**Kick-off: floor-standing disinfection kiosk**

Our customer runs hygiene points in shopping centres, clinics and stations, and pays for every repair itself. It wants a fixed kiosk with a hand mist chamber, a UV-C chamber for phones and keys, a spray wand on a hose for bags and prams, and three screens: one for the user and one for passers-by in each direction. We will build 200 a year.

- Hands: both go in together, through an opening at least 250 mm wide and 80 mm high. They get 1.5 ml in under 2 s, with no button to press.
- Liquid: at least 5,000 hand doses between fills. Liquids and their containers may weigh up to 135 N. The disinfectant is water with benzalkonium chloride. If the full store leaks, it must stay inside and away from the electrics.
- UV-C: phones up to 180 mm long, 1 kg in all. The lamps must be off before any gap reaches 5 mm.
- Wand: reaches 1.5 m from the kiosk.
- Supply: 230 V, rated load 140 W. The screens run for 1.5 hours through a power cut.
- Space: 800 mm wide, 700 mm deep and 2,200 mm high, everything included. Dry mass is at most 100 kg.
- Floor: up to 15 mm out of level; it may be drilled. The empty kiosk must withstand a push of 150 N, 1.5 m up, from any side.
- Service: one technician reaches pumps, lamps, electronics and main screen through one locked side, with hand tools.
- Stock spares that must fit: 18.5 inch, 12 V screens with VESA 100 mounts, misting nozzles with G1/8 threads rated at 7 bar, and G1/2 hose ends.

This is a mid-priced product. The maker is a sheet-metal shop. There is money for three small plastics tools and none for metal press tools.

The designer's answer:

**What liquid and pushing demand**

1. **Store.** 5,000 doses × 1.5 ml = 7.5 litres. A 10 litre canister leaves 2.5 litres for the wand and for the rest that stays below the float, about 2 litres. The weight limit then allows a 3 litre waste bottle: (10 + 3 + 0.74 kg of vessels and caps) × 9.81 = 135 N.

2. **Standing up.** The push gives 150 × 1.5 = 225 N m. An empty kiosk of about 82 kg on feet 205 mm from its middle resists 804 × 0.205 = 165 N m. Feet alone would have to stand 280 mm out, beyond a 520 mm cabinet, where people trip. I keep them inside and bolt a 3 mm steel flange to the floor with two M10 anchors. The flange can't hold against a push from the front, so two more M10 anchors hold the plinth down there. Their rods come up through the cabinet's floor, where nobody trips over them. The feet give 19 mm of height adjustment before the plinth's skirt meets the floor, and the flange's slots cover all of it.

**Wet below, dry above**

3. **Stacking.** The cabinet is 520 × 550 × 1,510 mm. From the floor up come canister, bottle and battery, then the UV chamber, the hand chamber with the pumps behind it, a steel divider, and the electronics. A canister at the top would feed by gravity, but it puts 10 litres over the electrics. From below, the pumps lift about 0.8 m, only 0.08 bar.

4. **Front.** Above a knee at 920 mm the front leans back 19°. An eye 1,600 mm high and 700 mm away looks down 31° at the main screen; the lean leaves 12°. An upright front is simpler but keeps the full 31°.

5. **Passers-by.** A screen in the back wall would hang on the service door. Two heads stand back to back on a hollow steel neck instead, and leads rise inside it. Two folded rails under the roof sheet carry the neck.

**Getting hands in and mist onto them**

6. **Dose.** One 55 ml/min nozzle in the chamber's roof gives 1.5 ml in 1.64 s. Its 110° cone spreads 120 mm each way at 84 mm below the tip. Two infrared sensors 245 mm deep start the mist only when the fingertips are that far in.

7. **Cover.** An open hole lets mist out. A loose flap would lie on the hands and shade them. So the smoked acrylic cover is pushed up 100°, where an electromagnet holds it until the hands have gone. Spring and weight need about 330 N mm; the magnet gives 45 N × 39 mm = 1,755 N mm. The hinge is 430 stainless, since 304 would not be held. If the 12 V fails, the magnet lets go and the spring shuts the cover.

**Keeping UV-C in**

8. **Shutter.** Its pin lies ahead of its centre of gravity, so its own weight closes it. A flag at each side leaves its inductive switch's range after (3 − 1.2) / 1.75 = 1.0°, when the foot has moved about 2 mm. Two relays in series cut the lamps, and each also depends on the service door's switch.

9. **Both faces at once.** Phones lie on a quartz pane, with one 6 W lamp above and one below. An open grid would let keys fall onto the lower lamp.

**A wand with no wires**

10. **Valve.** The trigger opens a valve in the wand, and the pump starts on its pressure switch. The hose therefore carries only liquid. Spring and pressure put about 22 N on the stem; levers of 28 and about 50 mm make that roughly 12 N at the finger.

**Pumps, leaks and leads**

11. **Pumps.** Each outlet has its own 7 bar diaphragm pump. Only one runs at a time, and the hands' goes first. The wand needs 2.5 ml/s × 7 bar = 1.75 W, or 0.006 N m at 2,800 rpm before losses; the motor is rated at 0.06 N m. The controller stops the wand pump after 60 s, so a tube that bursts over the pump shelf gives at most 1.2 litres into its 1.9 litre pan.

12. **Leads and tubes.** Tubes climb the left wall, and the mains and battery leads the right. The wand's tube crosses the electronics bay in a PVC duct, which drains to the pump pan. Pan and hand chamber drain into the waste bottle, whose float stops both pumps.

13. **Power.** A 200 W supply and an 18 Ah battery feed one 12 V system. Charging pauses while a pump runs. A rear stop button cuts pumps and lamps. Even if all of the rated 140 W heated the cabinet, the 64 m³/h fan would allow about 6.5 K of rise at free flow.

**Making 200 a year**

- Shell: DC01 steel, 1.5 mm, laser cut, folded, welded and powder coated. No press tool is needed; bends and flanges give the stiffness.
- Chambers, spill tray and pump shelf: 304 stainless, laser cut and folded, passivated. Joints that hold liquid are welded tight.
- Door: 1.5 mm aluminium. The same skin in steel would weigh about 7.7 kg instead of 2.6.
- Two opening frames: moulded ASA, with 2° of draft outside and 0.5° on the sleeves; pin holes are drilled afterwards.
- Head shells: ABS, vacuum formed with 2° of draft. This is the third tool.
- Wand body, trigger and sensor pods: printed nylon, which needs no tool.
- Valve parts, nipple and nozzle connector: turned stainless.
- Bought: screens, pumps, nozzles, lamps, quartz pane, switches, supply, battery, fan, lock, hinges, hose and vessels.

**Assembly and service**

1. Weld and coat the shell; bolt on plinth, neck and heads.
2. Fit the main screen's guard and the wand's holder and outlet.
3. Fit each frame with its flap from the front and screw it from inside. Bring the chambers in through the door.
4. Fit battery, spill tray and pump shelf, then the divider with its units, and wire up.
5. Only then fit sensor pods, main screen and lamp plate. They come out the same way: the screen over the electronics, the lamps under the pump shelf.
6. Set in canister and bottle, hang the door, bolt on the fixing flange, dock the wand, hang one turn of its hose on the hook, and test earth, interlocks, dose and leakage.
7. On site, sink the front anchors flush into the floor, stand the kiosk over them and level it. Screw their rods in from inside, put on washers and nuts, and anchor the flange.

**Check against the brief**

- Hand opening: met, 297 mm wide at its front edge and 94 mm high under the raised cover, against 250 and 80.
- Dose: 1.64 s at the nozzle's rated flow, which leaves 0.36 s for the pump to build up pressure; to be tested. So is the share that lands on the hands: if they catch under 1.5 ml, the nozzle needs more flow, and above 1.6 ml a dose the 8 litres no longer give 5,000. No button, but hands touch the cover before they are treated.
- 5,000 doses: met for hands alone, about 5,300 from the 8 litres above the canister's float. Missed if the wand uses more than about half a litre between fills, or if over a third of the mist drains away, since the waste bottle's float then stops the pumps first. The weight limit bars larger vessels, so the buyer must say which counts more.
- Liquid weight: met with nothing to spare, 134.8 N with both vessels at their nominal fill. The canister holds over 12 litres to the brim, so it needs a fill mark at 10, which isn't drawn yet.
- Leak of the store: the tray holds 11 litres round a full waste bottle, so met for a leak that runs down the canister. Missed for a jet from high up, which could pass over the tray's wall. A splash skirt round both vessels must turn such a jet down into the tray. Its side toward the door has yet to be worked out: it must open to let the vessels out, clear the strap's buckle and still drain into the tray. The tray must also widen, since the bottle stands 1 mm from the wall. Skirt and tube joints are then to be tested.
- UV chamber: met for a 180 mm phone, through a 226 mm opening, and for 1 kg at rest: even a 70 mm strip of the pane, 175 mm between supports, sees only 6 × 10 × 175 / (4 × 70 × 3²) = 4.2 N/mm², and quartz bears about 50. Dropped keys are to be tried. The shutter sweeps about 10 mm above the pane, so thicker things must be pushed back.
- Lamps off before 5 mm: about 2 mm by geometry. The switches' tolerance and hysteresis can stretch their range to 3 × 1.1 × 1.1 × 1.2 = 4.4 mm, which makes it about 3.4 mm. Relay delay, stray light and ageing of plastics are to be tested.
- Wand reach: met on the left, about 2.5 m on 2.7 m of hose, and in front, about 2.1 m. On the right the hose first has to cross the front, which leaves 2.1 − 0.52 = 1.58 m; to be tried. With 2.2 m of hose the right would be missed by 1.5 + 0.52 − 1.6 = 0.42 m. The added 0.5 m hangs as one turn on a hook below the outlet, and must be lifted off for the full reach.
- 230 V: met. 140 W: not shown yet, since the sum leaves only 7 W on rated values; to be measured at the plug. If it is over, charging must also pause while the lamps are on. With everything on, the 12 V load alone would reach 135 W, and conversion loss and charging would come on top. So only one pump runs at a time, the wand's giving way to the hands', and the charger is paused meanwhile. That leaves 135 − 25 = 110 W, and a supply of at least 85% efficiency draws 110 / 0.85 = 129 W for it. With the pumps off, 85 W of load and 28 W of charging draw 113 / 0.85 = 133 W.
- Power cut: 64 W × 1.5 h = 96 Wh from a nominal 18 × 12 = 216 Wh. To be tested, since a lead battery gives less at this rate. One of 12 Ah, with 144 Wh, would barely last when new and wouldn't when aged.
- Space: met, about 670 wide over the hose, 601 deep over frame and flange, and 1,999 high with the feet right out, against 800, 700 and 2,200.
- Dry mass: estimated at 82 kg; to be weighed.
- Floor out of level: met, 19 mm of usable adjustment for 15.
- Push: to be tested. Sideways, the flange's far anchor alone would need (225 − 165) / 0.265 = 226 N. Backward is worst for the flange, because its anchors lie behind the rear feet and it can only press on the floor. Those feet resist only 804 × 0.22 = 177 N m, so the two front anchors, 405 mm ahead of them, share (225 − 177) / 0.405 = 119 N.
- Service from one side: met for pumps, lamps, electronics and main screen, whose 444 mm width passes the door's 452 mm opening. The frames' screws lie about 550 mm in from the door, so a cracked cover takes longer; access is to be tried.
- Stock spares: met for VESA 100, G1/8 and G1/2. The screens' space is drawn for 444 × 262 × 36 mm and the dose for 55 ml/min, so the buyer must give the outline and flow of what is in stock.
- Three plastics tools, no press tools: met. A bending form for the cover and two steel-rule dies for foam come on top.
- Price: not costed; parts and hours must be priced before release.

**A jet can still wet its battery**

The model that follows doesn't have the splash skirt and its wider tray yet. They hold up its release.

design.py (build123d, millimetres) builds the pieces and their assembly, and ends with product, the parts list, where each made piece names the folder of its shop programs. Its other words: bodies: what moves as one, the first standing still; joins: how the copies of a body hold; joints: a tree, each at 0 in the pose drawn; stops: copies that meet at the end of a range; followers: pushed along until they touch; springs: their two ends; cables: drawn only; order: each copy with the way it comes from, and how far; show: about six seconds of the product at work; carries: the load of its use; yearly: how many are made in a year; spec: the ratings, loads, sizes and flows of such a product; drives: what moves each axis. Part 1 of 6:

FILE: design.py
"""Floor-standing disinfection kiosk: hand mist chamber, UV-C chamber, spray wand and three screens."""

import math

from build123d import *


def sin(degrees):
    return math.sin(math.radians(degrees))


def cos(degrees):
    return math.cos(math.radians(degrees))


def tan(degrees):
    return math.tan(math.radians(degrees))


# Sheet gauges and their inside bend radii
SKIN, SKIN_R = 1.5, 2  # cabinet, door, neck and head backs
LIGHT, LIGHT_R = 1.2, 1.5  # galvanised inner pieces
LINER, LINER_R = 1, 1  # stainless chambers
PLINTH_T, PLATE_T = 2, 3
CORNER_GAP = 0.2  # between the walls of a folded box

# Holes
M3_HOLE, M4_HOLE, M6_HOLE, M10_HOLE = 3.4, 4.5, 6.6, 11
CLINCH = {3: (4.2, 6.3, 1.5), 4: (5.4, 7.9, 2), 6: (8.7, 11, 4)}  # thread: hole, body diameter, body height
BUTTON_HEADS = {3: (5.7, 1.65, 2), 4: (7.6, 2.2, 2.5), 6: (10.5, 3.3, 4)}  # ISO 7380; thread: diameter, height, key
PAN_HEADS = {2.9: (5.5, 2.4), 4.2: (8, 3.5)}
INSERT_L = 4  # M3, heat-set
STUD_D, STUD_L, STUD_HOLE = 4, 10, 5  # self-clinching M4 studs, flush on the far face, and the hole of what is hung on one
LUG_T, LUG_REACH, LUG_AXIS = 0.8, 18, 2.5
GROMMET_HOLE, DIVIDER_GROMMET_HOLE, NECK_GROMMET_HOLE, HEAD_WAY = 20, 30, 40, 48  # an HDMI plug and a DC plug stand side by side in the largest grommet
G18_D, G18_PITCH, G18_CORE, G18_LENGTH = 9.73, 0.907, 8.8, 6  # ISO 228 G1/8
G12_D, G12_PITCH = 20.96, 1.814  # ISO 228 G1/2
PORT_DEPTH, PORT_DRILLED = 8, 10  # of a G1/8 port's thread and its core hole
BULKHEAD_D, RUN_OUT = 16, 1.5  # M16 x 1, and where it ends before its shoulder
DRILL_ANGLE = 118
TUBE_D, WAND_TUBE_D, DRAIN_HOSE_D = 6, 4, 14
ELBOWS = {TUBE_D: (G18_D, G18_LENGTH, 13, 12.8, 14, 21, 4.2), WAND_TUBE_D: (5, 4, 8, 10.5, 12, 18.5, 2.5)}  # tube: thread, its length, hexagon, body, height of the axis, reach, bore
FITTING_H, NOZZLE_L, NOZZLE_BORE = 16.7, 9, 0.5

# Cabinet
WIDTH, DEPTH, HEIGHT = 520, 550, 1510
PLINTH_H, KNEE_Z, LEAN = 35, 920, 19
SHOULDER_R, SHOULDER_W = 12, 25  # the rounded top edge of each side, and how far it reaches in
INNER_W = WIDTH - 2 * SKIN
FLOOR_Z = PLINTH_H + SKIN
FLOOR_RIM = 20
SLOPE_L = (HEIGHT - KNEE_Z) / cos(LEAN)
TOP_FRONT_Y = -DEPTH / 2 + SLOPE_L * sin(LEAN)
FASCIA_W, FASCIA_LOW, FASCIA_HIGH, FASCIA_DEEP = 470, 10, 590, 10  # low and high: up the slope from the knee
RAIL_YS, RAIL_W, RAIL_H = (25, 135), 40, 25
NICHE_Z, NICHE_W, NICHE_H, NICHE_DEEP, NICHE_HOOD = 1374, 94, 168, 38, 36
OUTLET_Y, OUTLET_Z = 140, 1350
SHROUD_W, SHROUD_LOW, SHROUD_HIGH, SHROUD_DEEP, SHROUD_WALL, SHROUD_RIM = 42, -75, 22, 36, 2.5, 5  # inside sizes, from the outlet's axis
SHROUD_STUDS, SHROUD_FLANGE, SHROUD_SOCKET = [(x, -26) for x in (-32, 32)], 2.5, 14
DUCT_D, DUCT_WALL, DUCT_L, LEAK_HOSE_D = 15, 1, 265, 19  # a hose on the duct's end leads into the pump shelf
ANTENNA_AT, ANTENNA_HOLE = (150, 215), 12.5
STOP_AT, STOP_HOLE, STOP_D, STOP_COLLAR, STOP_HEAD, STOP_RISE, STOP_TRAVEL = (-100, 1480), 22.3, 22, (29.5, 11), (30, 19), 39, 5  # above the door
STOP_SHANK, STOP_STEM, STOP_DEEP, STOP_BLOCK = 13, 18, 47, (10, 38)

# Plinth and feet
PLINTH_W, PLINTH_D, PLINTH_CLEAR = 470, 500, 4
PLINTH_WINDOW = (340, 370)
FOOT_POINTS = [(x, y) for x in (-205, 205) for y in (-220, 220)]
PLINTH_SCREW_POINTS = [(x, y) for x, _ in FOOT_POINTS[1:3] for y in (-150, 150)]
ANCHOR_POINTS, ANCHOR_HOLE = [(x, -185) for x in (-205, 205)], 14  # for the rods of two M10 floor anchors, with room to find them
FOOT_H, FOOT_STUD, FOOT_TURNS, FOOT_PITCH, WELD_NUT_H = 14, 60, (-10, 7), 1.5, 8
WELD_NUT_HOLE = 12.5  # DIN 929 M10
FLANGE_W, FLANGE_H, FLANGE_REACH, FLANGE_SCREW_XS, FLANGE_SCREW_Z = 180, 98, 44, (-60, 60), 70

# Service door
DOOR_W, DOOR_LOW, DOOR_HIGH = 472, 120, 1450  # the rebate
DOOR_GAP, DOOR_DEEP, REBATE, LIP = 3, 16, 20.2, 10  # the rebate is as deep as the lock's grip
DOOR_H, DOOR_Z = DOOR_HIGH - DOOR_LOW, (DOOR_HIGH + DOOR_LOW) / 2
SEAL_W, SEAL_T = 8, 4
HINGE_X, HINGE_RISE, HINGE_SCREW_X, HINGE_SCREW_Z, HINGE_LEAF, DOOR_SWING = DOOR_W / 2 - DOOR_GAP / 2, 5.5, 13.5, 14, 4, 120
HINGE_W, HINGE_R, HINGE_PIN = 40, 5, 5
DOUBLER_W, DOUBLER_L, DOUBLER_T, DOUBLER_X = 40, 160, 3, 209  # spreads a hinge's load into the door
HINGE_ZS = (DOOR_Z - 520, DOOR_Z, DOOR_Z + 520)
LOCK_D, LOCK_FLAT, LOCK_L, LOCK_PLUG, LOCK_SQUARE, LOCK_CAM, LOCK_TURN = 19, 16, 16, 13, 6, 35, 90
LOCK_X = -(DOOR_W / 2 - LIP - LOCK_CAM + 8)
STIFFENER_L, STIFFENER_W, STIFFENER_H = 900, 50, 12
FAN_Z, FAN_S, FAN_T, FAN_P, FAN_BORE, FAN_HUB, FAN_FLANGE = 1350, 80, 25, 71.5, 76.4, 35, 4
VENT_W, VENT_PITCH, INTAKE_Z = 4, 8, 230
INLET_X, INLET_Z, INLET_CUT, INLET_SCREW = 165, 86, (27.5, 32), 20  # IEC 60320 C14 with fuse
INLET_T, INLET_BEHIND, INLET_PINS_Y = 3, 24, 5
HOOD_W, HOOD_D, HOOD_RISE, HOOD_CHEEK, HOOD_SKIRT = 64, 45, 24, 44, 16  # keeps drips off the inlet's back
SWITCH_AT, SWITCH_CUT, SWITCH_T, SWITCH_BEHIND, ROCKER_TILT = (-STOP_AT[0], STOP_AT[1]), (22.2, 30.2), 3, 24, 9  # the main switch, beside the stop button

# Shelves; the pump shelf lies behind the hand chamber, above the lamp plate's way out
SHELF_Z, DIVIDER_Z, SHELF_Y, SHELF_W, SHELF_D, SHELF_RIM = 810, 1032, 70, 448, 340, 15
PAN_D, PAN_RIM, DAM_X, PAN_DRAIN_AT = 200, 25, 200, (-168, -10)  # two dams make the pump shelf a pan of 1.9 litres
PAN_Y = (SHELF_D - PAN_D) / 2
LEDGE_W, LEDGE_DROP = 60, 25
LEDGE_SCREW_X, LEDGE_SCREW_YS, LEDGE_WAY_X, LEDGE_WAY_YS = 212, (-120, 0, 120), 241, (SHELF_Y - OUTLET_Y, 145)
PAN_SCREW_POINTS, DIVIDER_SCREW_POINTS = ([(x, y) for x in (-LEDGE_SCREW_X, LEDGE_SCREW_X) for y in ys] for ys in (LEDGE_SCREW_YS[1:], LEDGE_SCREW_YS))
DOOR_SWITCH_AT = (-170, 38)  # x, and the height over the pump shelf
PUMP_XS, PUMP_Y, PUMP_AXIS, PUMP_PORT, PUMP_BASE = (-85, 85), 90, 32, (16, 68, 80), 2.5  # the pumps' heads face the front
PUMP_TAIL = 72
PUMP_FEET = [(x, y) for x in (-35, 35) for y in (-35, 30)]
MOUNT_D, MOUNT_H = 15, 15

# Screens: 18.5 inch panels with VESA 100 mounts
WINDOW_W, WINDOW_H = 440, 254
GUARD_W, GUARD_H, GUARD_T = 450, 266, 3
MONITOR_W, MONITOR_H, MONITOR_T, MONITOR_SOCKET = 444, 262, 36, -95
GASKET_T, GASKET_SET, GASKET_W = 3, 2, 8  # free and squeezed thickness of soft foam
VESA_POINTS = [(x, y) for x in (-50, 50) for y in (-50, 50)]
SCREEN_S = 283
TAPE_W, TAPE_T = 3, 0.8  # foam tape lets the acrylic guard grow
SCREEN_STACK = TAPE_T + GUARD_T + GASKET_SET + MONITOR_T
BRACKET_W, BRACKET_FOOT, BRACKET_RIM = 130, 26, 11
BRIDGE_SPAN = 276
BRIDGE_STUDS = [(x, y) for y in (-153, 153) for x in (-50, 50)]
SPEAKER_XS, SPEAKER_S, SPEAKER_SLOT = (-208, 208), 128, (18, 6)
SPEAKER_T, SPEAKER_STUDS = 22, [(-11, -46), (11, -46)]
POD_T = 3
THERMOMETER_AT, THERMOMETER_PANES = (-178, 556), [(0, 92, 30)]  # each pane: place up the slope, width, height
READER_AT, READER_PANES = (176, 552), [(0, 92, 38), (-42, 92, 30)]
POD_STUD_X, POD_STUD_DROP, MODULE_PITCH, MODULE_STAND, MODULE_PLUG = 30, 14, 40, 9, 8

# Neck and heads
NECK_Y, NECK_W, NECK_D, NECK_H, NECK_TAPER = -2, 320, 165, 390, 13
NECK_BOLTS = [(x, y) for x in (-125, 125) for y in RAIL_YS]
NECK_WAY_Y, NECK_EARTH_X = sum(RAIL_YS) / 2, 70
HEAD_W, HEAD_H, HEAD_D, HEAD_R, HEAD_EDGE, HEAD_Z, HEAD_GAP = 520, 316, 60, 20, 6, 1826, 214
NECK_WAY_Z = HEAD_Z - HEIGHT + MONITOR_SOCKET  # where the leads leave for the heads
HEAD_WALL, HEAD_SIDE, HEAD_DRAFT, HEAD_WINDOW_R, HEAD_TRIM = 2.8, 2.5, 2, 4, 0.3  # face and sides as drawn from 4 mm sheet
HEAD_POSTS = [(x, y) for x in (-242, 242) for y in (-128, 128)]
EDGE_POSTS = [(x, -143) for x in (-122, 122)]  # on the rear head; on the front head the neck covers their holes
POST_D, POST_CHAMFER, POST_PILOT, POST_PILOT_DEEP = 14, 0.5, 3.1, 16
POST_L = HEAD_D - HEAD_WALL - SKIN
HEAD_BOLTS = [(x, y) for x in (-60, 60) for y in (-25, 25)]
HEAD_STUDS = [(x, y) for x in (-238, 238) for y in (-45, 45)]
ARM_W, ARM_LOW, ARM_HIGH = 180, -132, 62  # from the head's middle

# Frames and flaps; places are measured from the knee (hand chamber) and from the opening's middle (UV chamber)
FRAME_PROUD, FRAME_R, SLEEVE_T, SLEEVE_PLAY = 7, 9, 2.5, 0.5
FRAME_WALL, SKIRT_T, FRAME_DRAFT, CORE_DRAFT, SLEEVE_DRAFT, SHUT_OFF = 3, 2, 2, 1, 0.5, 5  # the frames are moulded
BOSS_D, INSERT_HOLE, INSERT_DEEP, FRAME_SLOT = 8, 4, 4.5, (4.6, M3_HOLE, M3_HOLE / 2)  # slots take up the frames' shrinkage
PIN_D, BUSH_D, BUSH_FLANGE, EAR_R, FLAP_PLAY, PIN_GRIP = 4, 5.5, 0.75, 6, 0.75, 0.1
PIN_OUT, SPACER_L = 4.5, 2  # each pin stands out beyond both walls of its sleeve
STOP_T, BUFFER_H, COVER_SWING, SHUTTER_SWING = 1.5, 25, 100, 80
ROLLER_D, ROLLER_BORE, ROLLER_PLAY, AXLE_HOLE, AXLE_END = 8, 4.4, 0.75, 4.1, 1.2  # a roller on each flap's free edge runs over the hand
E_CLIP, E_CLIP_GROOVE = (3.2, 7, 0.6), 0.65  # DIN 6799: groove, outside and thickness
POT_D, POT_H = 12, 25  # pot magnets
CHAMBER_FLANGE = 38
HAND_W, HAND_FRAME_W, HAND_FRAME_LOW, HAND_FRAME_HIGH = 298, 330, -84, 74
HAND_SILL, HAND_LOW, HAND_HIGH, HAND_SLEEVE_END = -64, -75, 60, 49
HAND_PIN_S = 53.5  # up the slope
HAND_PIN = (HAND_PIN_S * sin(LEAN) + (EAR_R + LINER) * cos(LEAN), HAND_PIN_S * cos(LEAN) - (EAR_R + LINER) * sin(LEAN))  # y and z
COVER_PIN_L, KNURL_L = HAND_W + 2 * (SLEEVE_T + PIN_OUT), SLEEVE_T + PIN_OUT
HAND_SEAL_Y, HAND_SEAL_GAP, HAND_SEAL_W, HAND_SEAL_L, SLEEVE_LEAD = 42, 3, 4.6, 6, 0.6
HAND_LINER_W = HAND_W + 2 * (SLEEVE_T + HAND_SEAL_GAP)
HAND_ROOF_Z = HAND_HIGH + SLEEVE_T + HAND_SEAL_GAP
HAND_BACK_Y, HAND_FALL, DRAIN_X, DRAIN_Y, DRAIN_HOLE = 300, 4, -135, 289, 12  # the drain lies in a corner, so that its hose hangs beside the lamp plate's way
DRAIN_BORE, DRAIN_PROFILE = 7.5, [(DRAIN_HOLE - 0.2, LINER), (DRAIN_HOLE - 0.2, 0), (16, 0), (16, -2), (10, -2), (10, -16), (11.2, -18), (9.6, -26)]  # for a hose of 10 bore
HAND_STUDS = [(x, z) for x in (-180, 180) for z in (-55, -22)]
HAND_SCREWS = [(x, z) for x in (-160.5, 160.5) for z in (-55, -22)]
COVER_T, COVER_R, COVER_FOOT, COVER_SCREWS = 3, 20, -61, [(x, -13) for x in (-110, 0, 110)]
COVER_ROOM, COVER_ROLLER = HAND_W - 2 * SPACER_L, (ROLLER_D / 2 - COVER_T, COVER_FOOT - 1 - ROLLER_D / 2)  # y and z
COVER_ROLL, COVER_NOTCH = 160, (5.5, 70)  # degrees round the pin; the notch for the spring's leg: its width and degrees
HINGE_DROP, TONGUE_XS, TONGUE_W, TONGUE_L, CATCH_Y = 27.5, (-90, 90), 24, 24, 63  # with the cover right up, one tongue meets the catch and the other faces the cover's switch
CATCH_D, CATCH_H, CATCH_LEAD, CATCH_PAD_T, CATCH_PAD_SET, COVER_SWITCH_GAP = 20, 25, 6, 3, 2.4, 2  # the catch is an electromagnet
COLLAR_D, COLLAR_L = 4.2, 6  # guards the catch's lead in the sheet
COIL_X, COIL_R, COIL_WIRE, COIL_PITCH, COIL_TURNS, COIL_LEG, COIL_PRELOAD, COIL_GROOVE = 50, 3.3, 1.4, 1.5, 34, 18, 120, 1  # the cover's spring
NOZZLE_Y, LIGHT_Y, LIGHT_SLOT, LIGHT_PITCH, TAB_T = 175, 235, (120, 10), 156, 2
SENSOR_POINTS, SENSOR_D, SENSOR_L, SENSOR_IN = [(245, z) for z in (-52, -26)], 12, 45, 5.5  # y and z in the right wall; with its fingertips there a whole hand lies in the mist
SENSOR_RANGE = 250  # as set; the opposite wall is 302 away
LIGHT_BODY = (132, 20, 10)
HANGER_W, HANGER_LIP, HANGER_XS = 120, 22, (-40, 40)
HANGER_SCREW_Y = HAND_BACK_Y + LINER + LINER_R + HANGER_LIP / 2
ROOF_EARTH_AT = (125, 275)
UV_Z, UV_FRAME_W, UV_FRAME_H, UV_W, UV_H = 710, 266, 140, 226, 100
UV_ROOM_W, UV_LOW, UV_HIGH, UV_SLEEVE_END = 238, -56, 64, 14
UV_PIN = (7.5, 54)  # y and z
UV_REBATE_Y, UV_REBATE_TOP, SHUTTER_PIN_L = UV_PIN[0] + EAR_R - STOP_T, UV_PIN[1] - EAR_R - 4, UV_ROOM_W + 2 * (SLEEVE_T + PIN_OUT)
UV_REBATE_LEAN = 0.35  # degrees: rebate and seal fall away toward the pin, so that the shutter closes on its foot
UV_SEAL_TOP = UV_PIN[1] - EAR_R - 0.5  # the seal's ends run on past the rebate, and stop the light under the shutter's ears
UV_LINER_W, UV_FLOOR_Z, UV_ROOF_Z, UV_BACK_Y = 272, -130, 74, 200
PANE_Z, PANE_W, PANE_D, PANE_T, BED_W = -74, 270, 196, 3, 12  # the quartz pane on which things lie, below the shutter's sweep
GRID_Z, GRID_SLOT, GRID_PITCH = PANE_Z - PANE_T - STOP_T, 8, 11  # the rack under it
UV_STUDS = [(x, z) for x in (-166, 166) for z in (-105, 54)]
UV_SCREWS = [(x, z) for x in (-128.5, 128.5) for z in (-30, 35)]
LAMP_PLATE_SCREWS = [(x, z) for x in (-149, 149) for z in (-85, 50)]
LAMP_L, LAMP_D, LAMP_ZS, LAMP_STAND = 212, 16, (46, -112), 26  # T5 tubes with G5 caps, above and below the rack
HOLDER_X, HOLDER_SCREW_RISE, HOLDER_COLLAR, BALLAST_BODY = LAMP_L / 2 + 6.3, 5, (6.7, 4), (84, 36, 22)
HOLDER_POINTS = [(x, z) for z in LAMP_ZS for x in (-HOLDER_X, HOLDER_X)]
BALLAST_Z, BALLAST_XS, LAMP_EARTH_AT = 10, (-50, 50), (95, -35)
SHUTTER_FOOT, SHUTTER_ROLLER, LIGHT_STOP = UV_LOW + 1.5, (19.5, -59.5), (UV_LINER_W - 2, 10, 14)
INTERLOCK_AT, INTERLOCK_BODY, INTERLOCK_FACE = (31, -46), (28, 16, 13), (7, 9)  # the shutter's switches on both side walls: y and z of the face, its diameter and its height over the wall
INTERLOCK_HOLES, INTERLOCK_LEAD, INTERLOCK_CHANNEL = [(-8, z) for z in (-5, 5)], (-20, 0), 3.5
FLAG_X, FLAG_H, FLAG_GAP = 130.5, 14, 1.2  # the shutter's flags lift straight off those faces, 1.7 for each degree of swing
REED_D, REED_L, REED_GAP, MAGNET_D, MAGNET_T = 12, 45, 3, 12, 3  # the door's switch
COVER_BUFFER_Y = HAND_PIN[0] - (HAND_PIN[0] + (HAND_ROOF_Z - BUFFER_H - HAND_PIN[1]) * sin(COVER_SWING)) / cos(COVER_SWING) - MOUNT_D / 2  # each buffer meets its flap at the end of the swing
SHUTTER_BUFFER_Y = UV_PIN[0] + (EAR_R + LINER + (UV_PIN[1] + BUFFER_H - UV_ROOF_Z) * sin(SHUTTER_SWING)) / cos(SHUTTER_SWING) + MOUNT_D / 2
COVER_BUFFERS = [(x, COVER_BUFFER_Y) for x in (-132, 132)]  # close to the walls, where the roofs are stiff
CATCH_AT, COVER_SWITCH_AT = ((x, CATCH_Y) for x in TONGUE_XS)
SHUTTER_BUFFERS = [(x, SHUTTER_BUFFER_Y) for x in (-100, 100)]

# Hand nozzle's connector with its anti-drip ball
CONNECTOR_D, CONNECTOR_LOW, CONNECTOR_HIGH, CONNECTOR_SEAT, CONNECTOR_BORE = 22, -11, 25, 9, 3  # from hexagon bar
BALL_D, BALL_LIFT, WASHER_T, WASHER_SET = 7, 1.5, 1.5, 1.2
BALL_Z = CONNECTOR_SEAT + G18_CORE / 2 / tan(DRILL_ANGLE / 2) - BALL_D / 2 / sin(DRILL_ANGLE / 2)
BALL_SPRING_D, BALL_SPRING_WIRE, BALL_SPRING_COILS, BALL_SPRING_FREE = 6, 0.4, 12, 13  # opens at 0.3 bar, so that the dry pump drives the air out through the nozzle
BALL_SPRING_L = round(BALL_Z - math.sqrt((BALL_D / 2) ** 2 - (BALL_SPRING_D / 2 - BALL_SPRING_WIRE) ** 2) - CONNECTOR_LOW - G18_LENGTH, 2)

# Wand; its origin is the middle of the barrel's rear end
WAND_X, WAND_Y, WAND_Z, WAND_OUT, WAND_LIFT = -372, -5, 1405, 250, 25  # the lift is the angle at which it leaves its holder
BARREL_D, BARREL_L, NOSE_D, WAND_L, WAND_WALL, CAP_T = 80, 66, 66, 122, 2, 3
HANDLE_AT, HANDLE_RAKE, HANDLE_WALL = (47, -47), 19, 2.5
HANDLE_ROWS = [(0, 21, 17), (25, 19.5, 16), (70, 16, 14.5), (120, 14.5, 14), (170, 16, 16)]  # down the handle: half length, half width
HANDLE_L = HANDLE_ROWS[-1][0]
SPIGOT, SPIGOT_L, PIVOT_AT, PIVOT_D, PIVOT_L = (17.5, 13.5), 28, (7, 22), 3, 40
TRIGGER_W, TRIGGER_HUB, TRIGGER_SWING, TRIGGER_BACK, TRIGGER_TOE, TRIGGER_BAR_R = 10, 7, 7.5, 4, (3.5, -92), 2.5
VALVE_D, VALVE_L, VALVE_SPIGOT, VALVE_BORE, VALVE_SEAT, VALVE_INLET, VALVE_FLAT = 22, 36, 10, 4, 24, 13, 10
VALVE_FLAT_L, VALVE_PORT, VALVE_PORT_DRILLED = 16, (5, 0.8, 5), 6.3  # the inlet: thread, pitch and depth
INLET_BORE = 1.5  # small and deburred, so that the O-ring passes it unhurt
LEAD_IN_D, LEAD_IN_ANGLE = 4.6, 60  # the cone that takes the front O-ring back into the bore
VALVE_X = WAND_L - WAND_WALL - VALVE_L
STEM_OUT, STEM_HEAD, STEM_WAIST, STEM_RINGS, STEM_GROOVE, STEM_STROKE = 8, (7.6, 2), (2.6, 7, 21.2), (4, 22.5), (2.25, 1.3), 3.9
STEM_COLLAR = 3.5  # behind the front O-ring: the liquid passes it as soon as that ring has left the bore
STEM_RING = (2.2, 1)  # bore and cord, squeezed by 12 per cent and fitted with silicone grease
STEM_SPRING_D, STEM_SPRING_WIRE, STEM_SPRING_COILS, STEM_SPRING_FREE = 7, 0.7, 9, 24.5
STEM_SPRING_L = VALVE_L + VALVE_SPIGOT - G18_LENGTH - VALVE_SEAT - STEM_HEAD[1]
NIPPLE_D, NIPPLE_L, NIPPLE_COLLAR, NIPPLE_THREAD, NIPPLE_GROOVE, NIPPLE_BORE = 22, 18, (24, 5), 12, (19, 7, 11), 5  # the collar is the hexagon bar's
SET_SCREW_L = 6  # M3
NIPPLE_SCREW_X, NIPPLE_SCREW_Z = NIPPLE_GROOVE[0] / 2 + SET_SCREW_L, -HANDLE_L + (NIPPLE_GROOVE[1] + NIPPLE_GROOVE[2]) / 2
HOSE_D, HOSE_NUT_L, HOSE_SOCKET, OUTLET_REACH, OUTLET_DROP, OUTLET_SHANK = 17, 26, 9, 32, 14, 12
TURN_AT, TURN_R, TURN_PITCH = (60, 1040), 80, 38  # the hose's slack hangs in one turn beside the left wall: y and z of its middle
HOOK_W, HOOK_REACH, HOOK_LIP, HOOK_FOOT = 30, 80, 15, 30
HOLDER_LOW, HOLDER_HIGH, HOLDER_GAP, HOLDER_W, HOLDER_RAMP, HOLDER_T = -70, -38, 42, 66, 12, 2
HOLDER_TOP, HOLDER_TAB = -12, 16  # in the niche
HOLDER_SCREWS = [(y, z) for y in (-21, 21) for z in (-56, -21)]
KEEPER_D, KEEPER_MAGNETS = 52, [(0, z) for z in (-21, 21)]  # a steel ring on the wand's nose docks on two magnets
HOLDER_BACK = -WIDTH / 2 + NICHE_DEEP - SKIN - WAND_X

# Tank bay
TRAY_AT, TRAY_W, TRAY_D, TRAY_H, TRAY_FOOT = (-33, -2), 296, 476, 88, 18  # 12 litres
TRAY_STUDS = [(0, way * (TRAY_D + TRAY_FOOT) / 2) for way in (-1, 1)]
CAN_AT, CAN_W, CAN_D, CAN_H, CAN_NECK_Y = (-78, 116), 192, 232, 300, 70  # 10 litres, DIN 51 neck
BOTTLE_AT, BOTTLE_W, BOTTLE_D, BOTTLE_H = (73, 152), 80, 160, 260  # 3 litres, DIN 51 neck
WASTE_PORTS, WASTE_FLOAT = [(-12, y) for y in (-10, 10)], (11, 0)  # in its cap, for the hoses from the hand chamber and the pump shelf
VESSEL_WALL, VESSEL_R, VESSEL_NECK, CAN_NECK_D, LANCE_CAP, LANCE_PORTS, LANCE_PORT_H, STRAP_T = 1.5, 18, 22, 54, 4, (-16, 16), 14, 1.2
STAY_W, STAY_H, STAY_WING, STAY_FLARE, STAY_GAP, STRAP_Z = 202, 220, 50, 10, 6, 185
STAY_AT = (CAN_AT[0], CAN_AT[1] - CAN_D / 2 - STAY_GAP)
BATTERY_AT, BATTERY_W, BATTERY_D, BATTERY_H = (170, -30), 77, 181, 167
BATTERY_POSTS, POST_H = [(28, y) for y in (-75, 75)], 6
CLAMP_W, CLAMP_PLAY, CLAMP_STUDS, CLAMP_PAD, CLAMP_PAD_SET = 30, 3, [(0, y) for y in (-106, 106)], (20, 170, 8), 5.5
CLAMP_H = BATTERY_H + CLAMP_PAD_SET
CUSHION, CUSHION_Z = (20, 20, 4), BATTERY_H - 10  # foam on the clamp's legs and tabs takes up the spread of makers' cases
BREAKER_AT, BREAKER_BODY, BREAKER_STUDS = (160, 112), (44, 30, 32), [(x, 0) for x in (-30, 30)]
CLIP_S, CLIP_AXIS, CLIP_BORE = 19, 8, 8
WALL_CLIPS, DOOR_CLIP, TOP_CLIP = [(215, 300), (222, 1290)], (170, 1265), (0, -20)  # for the mains lead, the fan's and the thermometer's
FLOOR_EARTH_AT, DOOR_EARTH_AT, WALL_EARTH_AT = (150, 165), (165, 1180), (205, 1180)

# Electronics; the units lie flat on the divider, at x and y from its middle, and leave the way to the fascia free
SUPPLY_AT, SUPPLY_SIZE, SUPPLY_HOLES = (142, -36), (115, 215, 30), [(x, y) for x in (-25, 25) for y in (-75, 75)]
SUPPLY_STEP, SUPPLY_PITCH, UNIT_THREAD = 17, 9.5, 4.5
CARRIER_L, CARRIER_SCREWS, CARRIER_RELIEF = 248, [(x, y) for x in (-45, 45) for y in (-116, 116)], 11  # the supply comes off on its carrier
UNITS = {  # name: place, size, and the way from its middle to either lug's hole
    "Charger": ((14, -124), (100, 80, 32), (57, 0)),
    "Fuse block": ((47, 40), (60, 70, 30), (0, 42)),
    "Media player": ((-122, -106), (130, 90, 28), (72, 0)),
    "Modem": ((14, -60), (70, 40, 22), (42, 0)),
    "Use counter": ((47, 125), (48, 24, 22), (0, 19)),
    "Earth bar": ((142, 125), (70, 14, 14), (42, 0)),
}
UNIT_LUG = 14
DIVIDER_WAYS = [*[(x, 135) for x in (-146, -101, -56)], (-126, -37)]
TRUNK_Z, TRUNK_W, TRUNK_H, TRUNK_L, TRUNK_WALL, TRUNK_PITCH = 1290, 40, 16, 280, 1.2, 6  # the trunking takes all rising leads up the right wall
BOARD_AT, BOARD_W, BOARD_H, BOARD_T, BOARD_STAND = (-96, 50), 160, 100, 1.6, 10
BOARD_HOLES = [(x, y) for x in (-75, 75) for y in (-45, 45)]
BOARD_PLUGS = {  # place along the edge, and the edge: 1 the front, -1 the rear. No two plugs are alike
    "wand pump": (-60, -1), "hand pump": (-40, -1), "lamps": (-18, -1), "interlocks": (5, -1), "light": (21, -1), "hand sensors": (39, -1), "floats": (60, -1),
    "supply": (-56, 1), "stop": (-20, 1), "counter": (-2, 1), "fan": (14, 1), "cover": (30, 1), "serial": (45, 1), "thermometer": (60, 1),
}
PLUG_IN = 5  # from the board's edge to a plug's contacts
BOX_W, BOX_H, BOX_D, BOX_FOOT, BOX_MOUTH, BOX_SCREW_XS = 172, 116, 36, 20, 22, (-97, 97)

# Datums of the sub-assemblies
KNEE = Location((0, -DEPTH / 2, KNEE_Z))
SLOPE = Plane.XY.rotated((90 - LEAN, 0, 0))  # through the knee: y up the slope, z out of the cabinet
FASCIA = KNEE * SLOPE.offset(-FASCIA_DEEP).location
UV = Location((0, -DEPTH / 2, UV_Z))
NECK = Location((0, NECK_Y, HEIGHT))
NECK_SLOPE = Plane((0, NECK_D, 0), (1, 0, 0), (0, -cos(NECK_TAPER), -sin(NECK_TAPER)))  # the outside of the neck's back, with z inward
HEADS = [Location((0, NECK_Y, HEAD_Z), (90, 0, 0)), Location((0, NECK_Y + HEAD_GAP, HEAD_Z), (90, 180, 0))]
DOOR = Location((0, DEPTH / 2, DOOR_Z))
WAND = Location((WAND_X, WAND_Y, WAND_Z))
HANDLE = Location((HANDLE_AT[0], 0, HANDLE_AT[1]), (0, HANDLE_RAKE, 0))
COVER_HINGE = KNEE * Location((0, *HAND_PIN), (-LEAN, 0, 180))
PIVOT = HANDLE * Location((PIVOT_AT[0], 0, PIVOT_AT[1]))
DECK = Location((0, SHELF_Y, DIVIDER_Z + LIGHT))
HAND_FLOOR = Plane((0, HAND_SEAL_Y, HAND_LOW - SLEEVE_T - HAND_SEAL_GAP), (1, 0, 0), (0, sin(HAND_FALL), cos(HAND_FALL)))

UP, DOWN, FRONT, REAR, LEFT, RIGHT = (0, 0, 1), (0, 0, -1), (0, -1, 0), (0, 1, 0), (-1, 0, 0), (1, 0, 0)
ON_BASE, HANGING = (Align.CENTER, Align.CENTER, Align.MIN), (Align.CENTER, Align.CENTER, Align.MAX)


# ---------------------------------------------------------------- Features that many pieces share

def shifted(points, by):
    return [(x + by[0], y + by[1]) for x, y in points]


def wall(plane, points, thickness):
    """A flat wall on plane, its thickness along the plane's normal."""
    with BuildSketch(plane) as outline:
        Polygon(*points, align=None)
    extrude(outline.sketch, amount=thickness, dir=plane.z_dir)


def oblong(x0, x1, y0, y1):
    return [(x0, y0), (x1, y0), (x1, y1), (x0, y1)]


def bend(plane, start, end, angle, thickness, radius):
    """Bends a wall's edge (the metal on its left) toward the plane's normal. Gives the next wall's plane: its origin mid-edge, y away from the bend."""
    a, b = plane.from_local_coords(start), plane.from_local_coords(end)
    edge = Plane((a + b) / 2, a - b, plane.z_dir)
    axis = Axis(edge.origin + edge.z_dir * (thickness + radius if angle > 0 else -radius), edge.x_dir * math.copysign(1, angle))
    with BuildSketch(Plane(edge.origin, edge.x_dir, -edge.y_dir)) as cut_edge:
        Rectangle((a - b).length, thickness, align=(Align.CENTER, Align.MIN))
    revolve(cut_edge.sketch, axis, abs(angle))
    turned = lambda way: way.rotate(Axis((0, 0, 0), axis.direction), abs(angle))
    return Plane(axis.position + turned(edge.origin - axis.position), edge.x_dir, turned(edge.z_dir))


def flange(plane, start, end, angle, flat, thickness, radius, wider=0):
    """A bend and a square flange with this much flat; wider closes the corners of a box."""
    leg = bend(plane, start, end, angle, thickness, radius)
    half = math.dist(start, end) / 2 + wider
    wall(leg, oblong(-half, half, 0, flat), thickness)
    return leg


def tray(plane, width, length, heights, thickness, radius):
    """A folded tray, by its outside sizes; heights are those of the walls at -y, +x, +y and -x (0 for none). Gives the walls' planes."""
    edge = thickness + radius
    insets = [edge * bool(height) for height in heights]
    corners = oblong(-width / 2 + insets[3], width / 2 - insets[1], -length / 2 + insets[0], length / 2 - insets[2])
    wall(plane, corners, thickness)
    wider = (radius - CORNER_GAP) * all(heights)
    return [flange(plane, a, b, 90, height - edge, thickness, radius, wider) for a, b, height in zip(corners, corners[1:] + corners[:1], heights) if height]


def folded(line, thickness, radius):
    """The section of a folded strip: one face runs along line, and the metal lies to its left."""
    near = [Vector(point) for point in line]
    ways = [(b - a).normalized() for a, b in zip(near, near[1:])]
    lefts = [Vector(-way.Y, way.X) for way in ways]
    far = [p + (m + n) * (thickness / (1 + m.dot(n))) for p, m, n in zip(near, lefts[:1] + lefts, lefts + lefts[-1:])]
    with BuildSketch(mode=Mode.PRIVATE) as section:
        Polygon(*near, *far[::-1], align=None)
        for k in range(1, len(near) - 1):
            outer, inner = (near[k], far[k]) if ways[k - 1].cross(ways[k]).Z > 0 else (far[k], near[k])
            fillet(section.vertices().sort_by_distance(outer)[0], radius + thickness)
            fillet(section.vertices().sort_by_distance(inner)[0], radius)
    return section.sketch


def hat(span, height, foot, thickness, radius):
    """A top-hat section on y = 0, by its inside span and height."""
    half = span / 2
    return folded([(-half - foot, 0), (-half, 0), (-half, height), (half, height), (half, 0), (half + foot, 0)], thickness, radius)


def pierce(plane, diameter, points, reach=4):
    """Round holes through the wall that lies on plane."""
    with BuildSketch(plane) as holes:
        with Locations(*points):
            Circle(diameter / 2)
    extrude(holes.sketch, amount=reach, both=True, mode=Mode.SUBTRACT)


def window(plane, width, height, radius, points=((0, 0),), reach=4):
    """Windows with round corners through the wall that lies on plane; slots where the radius is half the width."""
    with BuildSketch(plane) as openings:
        with Locations(*points):
            if 2 * radius < min(width, height):
                RectangleRounded(width, height, radius)
            else:
                SlotOverall(max(width, height), min(width, height), rotation=90 * (height > width))
    extrude(openings.sketch, amount=reach, both=True, mode=Mode.SUBTRACT)


def turned(profile, mode=Mode.ADD):
    """A body of revolution about z, from points (diameter, z)."""
    with BuildSketch(Plane.XZ) as half:
        Polygon(*[(d / 2, z) for d, z in profile], align=None)
    revolve(half.sketch, Axis.Z, mode=mode)


def drill_point(diameter):
    return diameter / 2 / tan(DRILL_ANGLE / 2)


def hexagon(across, low, high):
    with BuildSketch(Plane.XY.offset(low)) as flats:
        RegularPolygon(across / 2, 6, major_radius=False)
    extrude(flats.sketch, amount=high - low)


def across(y):
    """The plane at y that faces the front; its coordinates are x and z."""
    return Plane.XZ.offset(-y)


# ---------------------------------------------------------------- Cabinet

def side_blank():
    """The left wall with its rounded shoulder and the door's rebate; its outer face is x = 0."""
    shoulder_z, rear = HEIGHT - SHOULDER_R - SKIN, DEPTH / 2 - SKIN - SKIN_R
    shoulder_y = TOP_FRONT_Y - (SHOULDER_R + SKIN) * tan(LEAN)
    return_x = (WIDTH - DOOR_W) / 2
    with BuildPart() as side:
        wall(Plane.YZ, [(-DEPTH / 2, PLINTH_H), (rear, PLINTH_H), (rear, shoulder_z), (shoulder_y, shoulder_z), (-DEPTH / 2, KNEE_Z)], SKIN)
        bend(Plane.YZ, (DEPTH / 2, shoulder_z), (shoulder_y, shoulder_z), 90, SKIN, SHOULDER_R)
        wall(Plane.XY.offset(HEIGHT - SKIN), oblong(SHOULDER_R + SKIN, SHOULDER_W, TOP_FRONT_Y, DEPTH / 2), SKIN)
        for step in range(0, 91, 15):  # the shoulder's end follows the slope and stays square to the sheet
            y = shoulder_y + (SHOULDER_R + SKIN) * sin(step) * tan(LEAN)
            with BuildSketch(Plane((SHOULDER_R + SKIN, y, shoulder_z), (-cos(step), 0, sin(step)), (sin(step), 0, cos(step)))):
                with Locations((SHOULDER_R + SKIN / 2, 0)):
                    Rectangle(3 * SKIN, 10, align=(Align.CENTER, Align.MIN))
        loft(mode=Mode.SUBTRACT)
        flange(Plane.YZ, (rear, PLINTH_H), (rear, shoulder_z - CORNER_GAP), 90, return_x - 2 * (SKIN + SKIN_R), SKIN, SKIN_R)
        rebate = folded([(return_x + LIP, DEPTH / 2 - REBATE + SKIN), (return_x, DEPTH / 2 - REBATE + SKIN), (return_x, DEPTH / 2), (2 * SKIN + SKIN_R, DEPTH / 2)], SKIN, SKIN_R)
        extrude(Plane.XY.offset(DOOR_LOW) * rebate, amount=DOOR_H)
    return side.part


def make_left_side():
    with BuildPart() as side:
        add(side_blank())
        window(Plane.YZ, NICHE_W + 0.1, NICHE_H + 0.1, 0.5, [(WAND_Y, NICHE_Z)])
        pierce(Plane.YZ, G12_D + 0.54, [(OUTLET_Y, OUTLET_Z)])
        pierce(Plane.YZ, STUD_D, shifted(SHROUD_STUDS, (OUTLET_Y, OUTLET_Z)))
    return side.part


def make_right_side():
    with BuildPart() as side:
        add(mirror(side_blank(), Plane.YZ, mode=Mode.PRIVATE))
        pierce(across(DEPTH / 2), CLINCH[4][0], [(HINGE_X + HINGE_SCREW_X - WIDTH / 2, z + way * HINGE_SCREW_Z) for z in HINGE_ZS for way in (-1, 1)])
        pierce(Plane.YZ, STUD_D, [WALL_EARTH_AT])
    return side.part


def make_front_panel():
    """Lower front, the border of the slope and the top in one blank; its origin is the middle of the knee."""
    low, high = (SKIN + SKIN_R) * tan(LEAN / 2), SLOPE_L - (SKIN + SKIN_R) * tan((90 - LEAN) / 2)
    inside, top_half = SLOPE.offset(-SKIN), WIDTH / 2 - SHOULDER_W
    top = Plane((0, DEPTH / 2, HEIGHT - KNEE_Z))
    hand_half = HAND_W / 2 + SLEEVE_T + SLEEVE_PLAY
    uv_low, uv_high = SHUTTER_ROLLER[1] - ROLLER_D / 2 - 1.5, UV_HIGH + SLEEVE_T + SLEEVE_PLAY
    with BuildPart() as panel:
        with BuildSketch(inside) as slope:
            Polygon(*oblong(-INNER_W / 2, INNER_W / 2, low, high), align=None)
            fillet(slope.vertices().group_by(Axis.Y)[-1], SHOULDER_R)
        extrude(amount=SKIN)
        flange(inside, (-INNER_W / 2, low), (INNER_W / 2, low), -LEAN, KNEE_Z - PLINTH_H - low, SKIN, SKIN_R)
        flange(inside, (top_half, high), (-top_half, high), LEAN - 90, DEPTH / 2 - TOP_FRONT_Y - (SLOPE_L - high), SKIN, SKIN_R)
        window(SLOPE, FASCIA_W, FASCIA_HIGH - FASCIA_LOW, 1, [(0, (FASCIA_HIGH + FASCIA_LOW) / 2)])
        with BuildSketch(Plane.XZ):  # the hand opening runs up into the fascia's window
            Polygon(*oblong(-hand_half, hand_half, HAND_LOW - SLEEVE_T - SLEEVE_PLAY, 2 * FASCIA_LOW), align=None)
        extrude(amount=FASCIA_LOW, both=True, mode=Mode.SUBTRACT)
        window(Plane.XZ, UV_ROOM_W + 2 * (SLEEVE_T + SLEEVE_PLAY), uv_high - uv_low, 1, [(0, UV_Z - KNEE_Z + (uv_high + uv_low) / 2)])
        window(Plane.XZ, SHUTTER_PIN_L + 2, PIN_D + 2, 1, [(0, UV_Z - KNEE_Z + UV_PIN[1])])  # lets the pin's ends through
        window(Plane.XZ, 2 * FLAG_X + 2, FLAG_H + 2, 1, [(0, UV_Z - KNEE_Z + INTERLOCK_AT[1])])  # lets the shutter's flags through
        window(Plane.XZ, *FRAME_SLOT, HAND_SCREWS + shifted(UV_SCREWS, (0, UV_Z - KNEE_Z)))
        pierce(Plane.XZ, STUD_D, HAND_STUDS + shifted(UV_STUDS, (0, UV_Z - KNEE_Z)))
        pierce(top, M6_HOLE, NECK_BOLTS)
        pierce(top, NECK_GROMMET_HOLE, [(0, NECK_WAY_Y), (NECK_EARTH_X, NECK_WAY_Y)])
        pierce(top, ANTENNA_HOLE, [ANTENNA_AT])
    return panel.part


def make_fascia():
    """The recessed panel of the slope; its face is z = 0, and y runs up from the knee."""
    half, low, high = FASCIA_W / 2 - SKIN_R, FASCIA_LOW + SKIN_R, FASCIA_HIGH - SKIN_R
    notch_x = HAND_W / 2 + SLEEVE_T + SLEEVE_PLAY
    notch_s = math.ceil((HAND_HIGH + SLEEVE_T + SLEEVE_PLAY + (FASCIA_DEEP + SKIN) * sin(LEAN)) / cos(LEAN))
    back, rim = Plane.XY.offset(-SKIN), FASCIA_DEEP - SKIN - SKIN_R
    outline = [(-half, low), (-notch_x, low), (-notch_x, notch_s), (notch_x, notch_s), (notch_x, low), (half, low), (half, high), (-half, high)]
    with BuildPart() as fascia:
        wall(back, outline, SKIN)
        for k in (0, 4):
            flange(back, outline[k], outline[k + 1], 90, rim, SKIN, SKIN_R)
        for k in (-3, -2, -1):
            flange(back, outline[k], outline[k + 1], 90, rim, SKIN, SKIN_R, SKIN_R - CORNER_GAP)
        window(back, WINDOW_W, WINDOW_H, 1, [(0, SCREEN_S)])
        window(back, *SPEAKER_SLOT, SPEAKER_SLOT[1] / 2, [(x, SPEAKER_S) for x in SPEAKER_XS])
        for (x, s), panes in ((THERMOMETER_AT, THERMOMETER_PANES), (READER_AT, READER_PANES)):
            for up, width, height in panes:
                window(back, width, height, 5, [(x, s + up)])
            pierce(back, STUD_D, shifted(pod_studs(panes), (x, s)))
        pierce(back, STUD_D, shifted(BRIDGE_STUDS, (0, SCREEN_S)) + [point for x in SPEAKER_XS for point in shifted(SPEAKER_STUDS, (x, SPEAKER_S))])
    return fascia.part


def door_bar(height):
    """The bar below or above the door; its origin is the middle of the rebate's outer edge, and the bar lies below it."""
    half = DOOR_W / 2 + SKIN + SKIN_R
    with BuildPart() as bar:
        extrude(Plane.YZ * folded([(0, -height), (0, 0), (-REBATE + SKIN + SKIN_R, 0)], SKIN, SKIN_R), amount=half, both=True)
        flange(Plane.XY.offset(-SKIN), (-DOOR_W / 2 + LIP + CORNER_GAP, -REBATE + SKIN + SKIN_R), (DOOR_W / 2 - LIP - CORNER_GAP, -REBATE + SKIN + SKIN_R), 90, LIP - SKIN_R, SKIN, SKIN_R)
    return bar.part


def make_rear_sill():
    with BuildPart() as sill:
        add(door_bar(DOOR_LOW - PLINTH_H))
        window(Plane.XZ, *INLET_CUT, 1, [(INLET_X, INLET_Z - DOOR_LOW)])  # IEC 60320 C14
        pierce(Plane.XZ, CLINCH[3][0], [(INLET_X + way * INLET_SCREW, INLET_Z - DOOR_LOW) for way in (-1, 1)])
        pierce(Plane.XZ, CLINCH[6][0], [(x, FLANGE_SCREW_Z - DOOR_LOW) for x in FLANGE_SCREW_XS])
    return sill.part


def make_inlet_hood():  # drawn with its top on z = 0 and its walls upward
    with BuildPart() as hood:
        tray(Plane.XY, HOOD_W, HOOD_D, (HOOD_SKIRT, HOOD_CHEEK, 0, HOOD_CHEEK), SKIN, SKIN_R)
    return hood.part


def make_rear_header():
    height = HEIGHT - SKIN - DOOR_HIGH
    with BuildPart() as header:
        add(door_bar(height))
        with BuildSketch(Plane.XZ) as ears:  # they close the ends of the shoulders
            Polygon(*oblong(-INNER_W / 2, INNER_W / 2, -height, -height + 2 * SHOULDER_R), align=None)
            fillet(ears.vertices().group_by(Axis.Y)[0], SHOULDER_R)
            Polygon(*oblong(-WIDTH, WIDTH, -height + SHOULDER_R, 0), align=None, mode=Mode.SUBTRACT)
        extrude(amount=SKIN)
        pierce(Plane.XZ, STOP_HOLE, [(-STOP_AT[0], DOOR_HIGH - STOP_AT[1])])
        window(Plane.XZ, *SWITCH_CUT, 0.5, [(-SWITCH_AT[0], DOOR_HIGH - SWITCH_AT[1])])
    return header.part


def make_floor():
    with BuildPart() as floor:
        corners = oblong(-INNER_W / 2 + SKIN + SKIN_R, INNER_W / 2 - SKIN - SKIN_R, -DEPTH / 2 + 2 * SKIN + SKIN_R, DEPTH / 2 - 2 * SKIN - SKIN_R)
        wall(Plane.XY, corners, SKIN)
        for start, end in zip(corners, corners[1:] + corners[:1]):
            flange(Plane.XY, start, end, 90, FLOOR_RIM - SKIN - SKIN_R, SKIN, SKIN_R)
        pierce(Plane.XY, M10_HOLE, FOOT_POINTS)
        pierce(Plane.XY, M6_HOLE, PLINTH_SCREW_POINTS)
        pierce(Plane.XY, ANCHOR_HOLE, ANCHOR_POINTS)
        pierce(Plane.XY, STUD_D, [*shifted(TRAY_STUDS, TRAY_AT), *shifted(CLAMP_STUDS, BATTERY_AT), *shifted(BREAKER_STUDS, BREAKER_AT), FLOOR_EARTH_AT])
    return floor.part


def make_top_rail():  # carries the neck
    with BuildPart() as rail:
        tray(Plane.XY, INNER_W - 2 * SHOULDER_R, RAIL_W, (RAIL_H, 0, RAIL_H, 0), SKIN, SKIN_R)
        pierce(Plane.XY, M6_HOLE, [(x, 0) for x, _ in NECK_BOLTS[1:3]])
    return rail.part


def make_ledge():  # on the right wall, which is x = 0
    with BuildPart() as ledge:
        extrude(Plane.XZ * folded([(0, -LEDGE_DROP), (0, 0), (-LEDGE_W, 0)], SKIN, SKIN_R), amount=SHELF_D / 2, both=True)
        pierce(Plane.XY, CLINCH[4][0], [(LEDGE_SCREW_X - INNER_W / 2, y) for y in LEDGE_SCREW_YS])
        pierce(Plane.XY, GROMMET_HOLE, [(LEDGE_WAY_X - INNER_W / 2, y) for y in LEDGE_WAY_YS])
    return ledge.part


def make_niche():
    """Back, bottom and top of the pocket that takes the wand's nose; the top runs on as a hood."""
    with BuildPart() as niche:
        tray(Plane.XY, NICHE_W - 2 * SKIN, NICHE_H, (NICHE_DEEP, 0, NICHE_DEEP + NICHE_HOOD, 0), SKIN, SKIN_R)
        fillet(niche.edges().filter_by(Axis.Y).group_by(Axis.Z)[-1], 8)
        pierce(Plane.XY, M4_HOLE, shifted(HOLDER_SCREWS + KEEPER_MAGNETS, (0, WAND_Z - NICHE_Z)))
    return niche.part


def end_plate(width, height, thickness, radius):
    """The plate that is welded over the end of a folded channel, whose underside is y = 0."""
    with BuildPart() as plate:
        with BuildSketch() as outline:
            Polygon(*oblong(-width / 2, width / 2, 0, height), align=None)
            fillet(outline.vertices().group_by(Axis.Y)[0], thickness + radius)
        extrude(amount=thickness)
    return plate.part


def make_niche_cheek():
    return end_plate(NICHE_H, NICHE_DEEP, SKIN, SKIN_R)


def make_hose_hook():  # on the outside of the left wall, which is x = 0; the hose's slack hangs on z = 0
    with BuildPart() as hook:
        extrude(Plane.XZ * folded([(0, -HOOK_FOOT), (0, 0), (-HOOK_REACH, 0), (-HOOK_REACH, HOOK_LIP)], PLATE_T, PLATE_T), amount=HOOK_W / 2, both=True)
        fillet(hook.edges().filter_by(Axis.X).group_by(Axis.Z)[-1], 8)
    return hook.part


def make_plinth():
    """Drawn with its top on z = 0 and its skirt upward."""
    skirt = PLINTH_H - PLINTH_CLEAR
    with BuildPart() as plinth:
        tray(Plane.XY, PLINTH_W, PLINTH_D, [skirt] * 4, PLINTH_T, SKIN_R)
        window(Plane.XY, *PLINTH_WINDOW, 20)
        pierce(Plane.XY, WELD_NUT_HOLE, FOOT_POINTS)
        pierce(Plane.XY, CLINCH[6][0], PLINTH_SCREW_POINTS)
        pierce(Plane.XY, ANCHOR_HOLE, ANCHOR_POINTS)
    return plinth.part

def make_fixing_flange():  # anchors the kiosk to the floor; its slots span the feet's whole travel
    travel, middle = (FOOT_TURNS[1] - FOOT_TURNS[0]) * FOOT_PITCH, FLANGE_SCREW_Z - sum(FOOT_TURNS) / 2 * FOOT_PITCH
    with BuildPart() as angle:
        extrude(Plane.YZ * folded([(0, FLANGE_H), (0, 0), (FLANGE_REACH, 0)], PLATE_T, PLATE_T), amount=FLANGE_W / 2, both=True)
        fillet(angle.edges().filter_by(Axis.Z).group_by(Axis.Y)[-1] + angle.edges().filter_by(Axis.Y).group_by(Axis.Z)[-1], 10)
        window(Plane.XZ, M6_HOLE, travel + M6_HOLE, M6_HOLE / 2, [(x, middle) for x in FLANGE_SCREW_XS])
        pierce(Plane.XY, M10_HOLE, [(x, FLANGE_REACH - 17) for x in FLANGE_SCREW_XS])  # M10 floor anchors
    return angle.part


def make_door():  # its outer face is y = 0
    fan = FAN_Z - DOOR_Z
    with BuildPart() as door:
        tray(Plane.XZ, DOOR_W - 2 * DOOR_GAP, DOOR_H - 2 * DOOR_GAP, [DOOR_DEEP] * 4, SKIN, SKIN_R)
        for row in range(5):  # the fan's guard
            rise = row * VENT_PITCH
            window(Plane.XZ, 2 * round(math.sqrt((FAN_BORE / 2) ** 2 - (rise + VENT_W / 2) ** 2)), VENT_W, VENT_W / 2, {(0, fan + rise), (0, fan - rise)})
        pierce(Plane.XZ, M4_HOLE, [(x * FAN_P / 2, fan + z * FAN_P / 2) for x in (-1, 1) for z in (-1, 1)])
        window(Plane.XZ, 70, VENT_W, VENT_W / 2, [(x, INTAKE_Z - DOOR_Z + row * VENT_PITCH) for x in (-85, 0, 85) for row in range(-3, 4)])
        pierce(Plane.XZ, M4_HOLE + 0.5, [(HINGE_X - HINGE_SCREW_X, z - DOOR_Z + way * HINGE_SCREW_Z) for z in HINGE_ZS for way in (-1, 1)])
        pierce(Plane.XZ, STUD_D, shifted([DOOR_EARTH_AT], (0, -DOOR_Z)))
        with BuildSketch(Plane.XZ):  # cam lock, 19 with two flats
            with Locations((LOCK_X, 0)):
                Circle(LOCK_D / 2 + 0.1)
                Rectangle(2 * LOCK_D, LOCK_FLAT + 0.2, mode=Mode.INTERSECT)
        extrude(amount=SKIN, mode=Mode.SUBTRACT)
    return door.part


def make_hinge_doubler():
    with BuildPart() as doubler:
        with BuildSketch():
            RectangleRounded(DOUBLER_W, DOUBLER_L, 5)
        extrude(amount=DOUBLER_T)
        pierce(Plane.XY, CLINCH[4][0], [(HINGE_X - HINGE_SCREW_X - DOUBLER_X, way * HINGE_SCREW_Z) for way in (-1, 1)])
    return doubler.part


def make_door_stiffener():
    with BuildPart() as stiffener:
        extrude(hat(STIFFENER_W, STIFFENER_H, 16, SKIN, SKIN_R), amount=STIFFENER_L / 2, both=True)
    return stiffener.part


# ---------------------------------------------------------------- Neck, heads and screens

def neck_depth(height):
    return NECK_D - height * tan(NECK_TAPER)


def make_neck_front():
    """Front and cheeks; its origin is the middle of the front's lower edge."""
    half, corner = NECK_W / 2, SHOULDER_R + SKIN
    with BuildPart() as neck:
        extrude(folded([(-half, NECK_D), (-half, 0), (half, 0), (half, NECK_D)], SKIN, SHOULDER_R), amount=NECK_H)
        with BuildSketch(Plane.YZ):
            Polygon((0, 0), (NECK_D, 0), (neck_depth(NECK_H), NECK_H), (0, NECK_H), align=None)
        extrude(amount=half + corner, both=True, mode=Mode.INTERSECT)
        pierce(Plane.XZ, CLINCH[6][0], shifted(HEAD_BOLTS, (0, HEAD_Z - HEIGHT)))
        pierce(Plane.XZ, HEAD_WAY, [(0, NECK_WAY_Z)])
    return neck.part


def make_neck_back():
    """The sloping back, folded over as the neck's cap."""
    foot = SKIN * tan(NECK_TAPER)
    with BuildPart() as neck:
        extrude(Plane.YZ * folded([(neck_depth(2 * foot), 2 * foot), (neck_depth(NECK_H), NECK_H), (SKIN, NECK_H)], SKIN, SKIN_R), amount=NECK_W / 2 - SKIN, both=True)
        fillet(neck.edges().filter_by(Axis.Z).group_by(Axis.Y)[0], SHOULDER_R)
        pierce(NECK_SLOPE, NECK_GROMMET_HOLE, [(0, NECK_WAY_Z / cos(NECK_TAPER))])
    return neck.part


def make_neck_foot():
    with BuildPart() as foot:
        with BuildSketch() as outline:
            Polygon(*oblong(-NECK_W / 2 + SKIN, NECK_W / 2 - SKIN, SKIN, neck_depth(PLATE_T) - SKIN / cos(NECK_TAPER)), align=None)
            fillet(outline.vertices().group_by(Axis.Y)[0], SHOULDER_R)
        extrude(amount=PLATE_T)
        window(Plane.XY, 90, 90, 10, [(0, NECK_WAY_Y - NECK_Y)])
        pierce(Plane.XY, CLINCH[6][0], shifted(NECK_BOLTS, (0, -NECK_Y)))
        pierce(Plane.XY, STUD_D, [(NECK_EARTH_X, NECK_WAY_Y - NECK_Y)])
    return foot.part


def make_head_arm():
    """The box that carries the rear head; the head's back is z = 0, the neck lies above."""
    edge = SKIN + SKIN_R
    reach = lambda y: HEAD_GAP - neck_depth(HEAD_Z - HEIGHT + y)
    corners = oblong(-ARM_W / 2 + edge, ARM_W / 2 - edge, ARM_LOW + edge, ARM_HIGH - edge)
    with BuildPart() as arm:
        wall(Plane.XY, corners, SKIN)
        flange(Plane.XY, corners[0], corners[1], 90, reach(ARM_LOW) - edge, SKIN, SKIN_R, SKIN_R - CORNER_GAP)
        flange(Plane.XY, corners[2], corners[3], 90, reach(ARM_HIGH - SKIN) - edge, SKIN, SKIN_R, SKIN_R - CORNER_GAP)
        low, high = ARM_LOW + SKIN + CORNER_GAP, ARM_HIGH - SKIN - CORNER_GAP
        for start, end, x in ((corners[1], corners[2], ARM_W / 2 - SKIN), (corners[3], corners[0], -ARM_W / 2)):
            bend(Plane.XY, start, end, 90, SKIN, SKIN_R)
            wall(Plane.YZ.offset(x), [(low, edge), (high, edge), (high, reach(high)), (low, reach(low))], SKIN)
        pierce(Plane.XY, CLINCH[6][0], HEAD_BOLTS)
        pierce(Plane.XY, HEAD_WAY, [(0, MONITOR_SOCKET)])
    return arm.part


def head_form(side=0, face=0):
    """The head's body, less these walls; its back is open."""
    with BuildPart() as form:
        with BuildSketch():
            RectangleRounded(HEAD_W - 2 * side, HEAD_H - 2 * side, HEAD_R - side)
        extrude(amount=HEAD_D - face, taper=HEAD_DRAFT)
        fillet(form.edges().group_by(Axis.Z)[-1], HEAD_EDGE - side)
    return form.part


def make_head_shell():
    with BuildPart() as shell:
        add(head_form())
        add(head_form(HEAD_SIDE, HEAD_WALL), mode=Mode.SUBTRACT)
        split(bisect_by=Plane.XY.offset(HEAD_TRIM))
        window(Plane.XY.offset(HEAD_D), WINDOW_W, WINDOW_H, HEAD_WINDOW_R)
    return shell.part


def make_head_back():
    inset = HEAD_SIDE + 1
    with BuildPart() as back:
        with BuildSketch():
            RectangleRounded(HEAD_W - 2 * inset, HEAD_H - 2 * inset, HEAD_R - inset)
        extrude(amount=SKIN)
        pierce(Plane.XY, M4_HOLE, HEAD_POSTS + EDGE_POSTS)
        pierce(Plane.XY, M6_HOLE, HEAD_BOLTS)
        pierce(Plane.XY, STUD_D, HEAD_STUDS)
        pierce(Plane.XY, NECK_GROMMET_HOLE, [(0, MONITOR_SOCKET)])
        window(Plane.XY, VENT_W, 30, VENT_W / 2, [(k * VENT_PITCH, HEAD_H / 2 - 40) for k in range(-8, 9)])
    return back.part


def make_head_post():
    with BuildPart() as post:
        turned([(0, POST_PILOT_DEEP + drill_point(POST_PILOT)), (POST_PILOT, POST_PILOT_DEEP), (POST_PILOT, 0), (POST_D - 2 * POST_CHAMFER, 0), (POST_D, POST_CHAMFER), (POST_D, POST_L), (0, POST_L)])
    return post.part
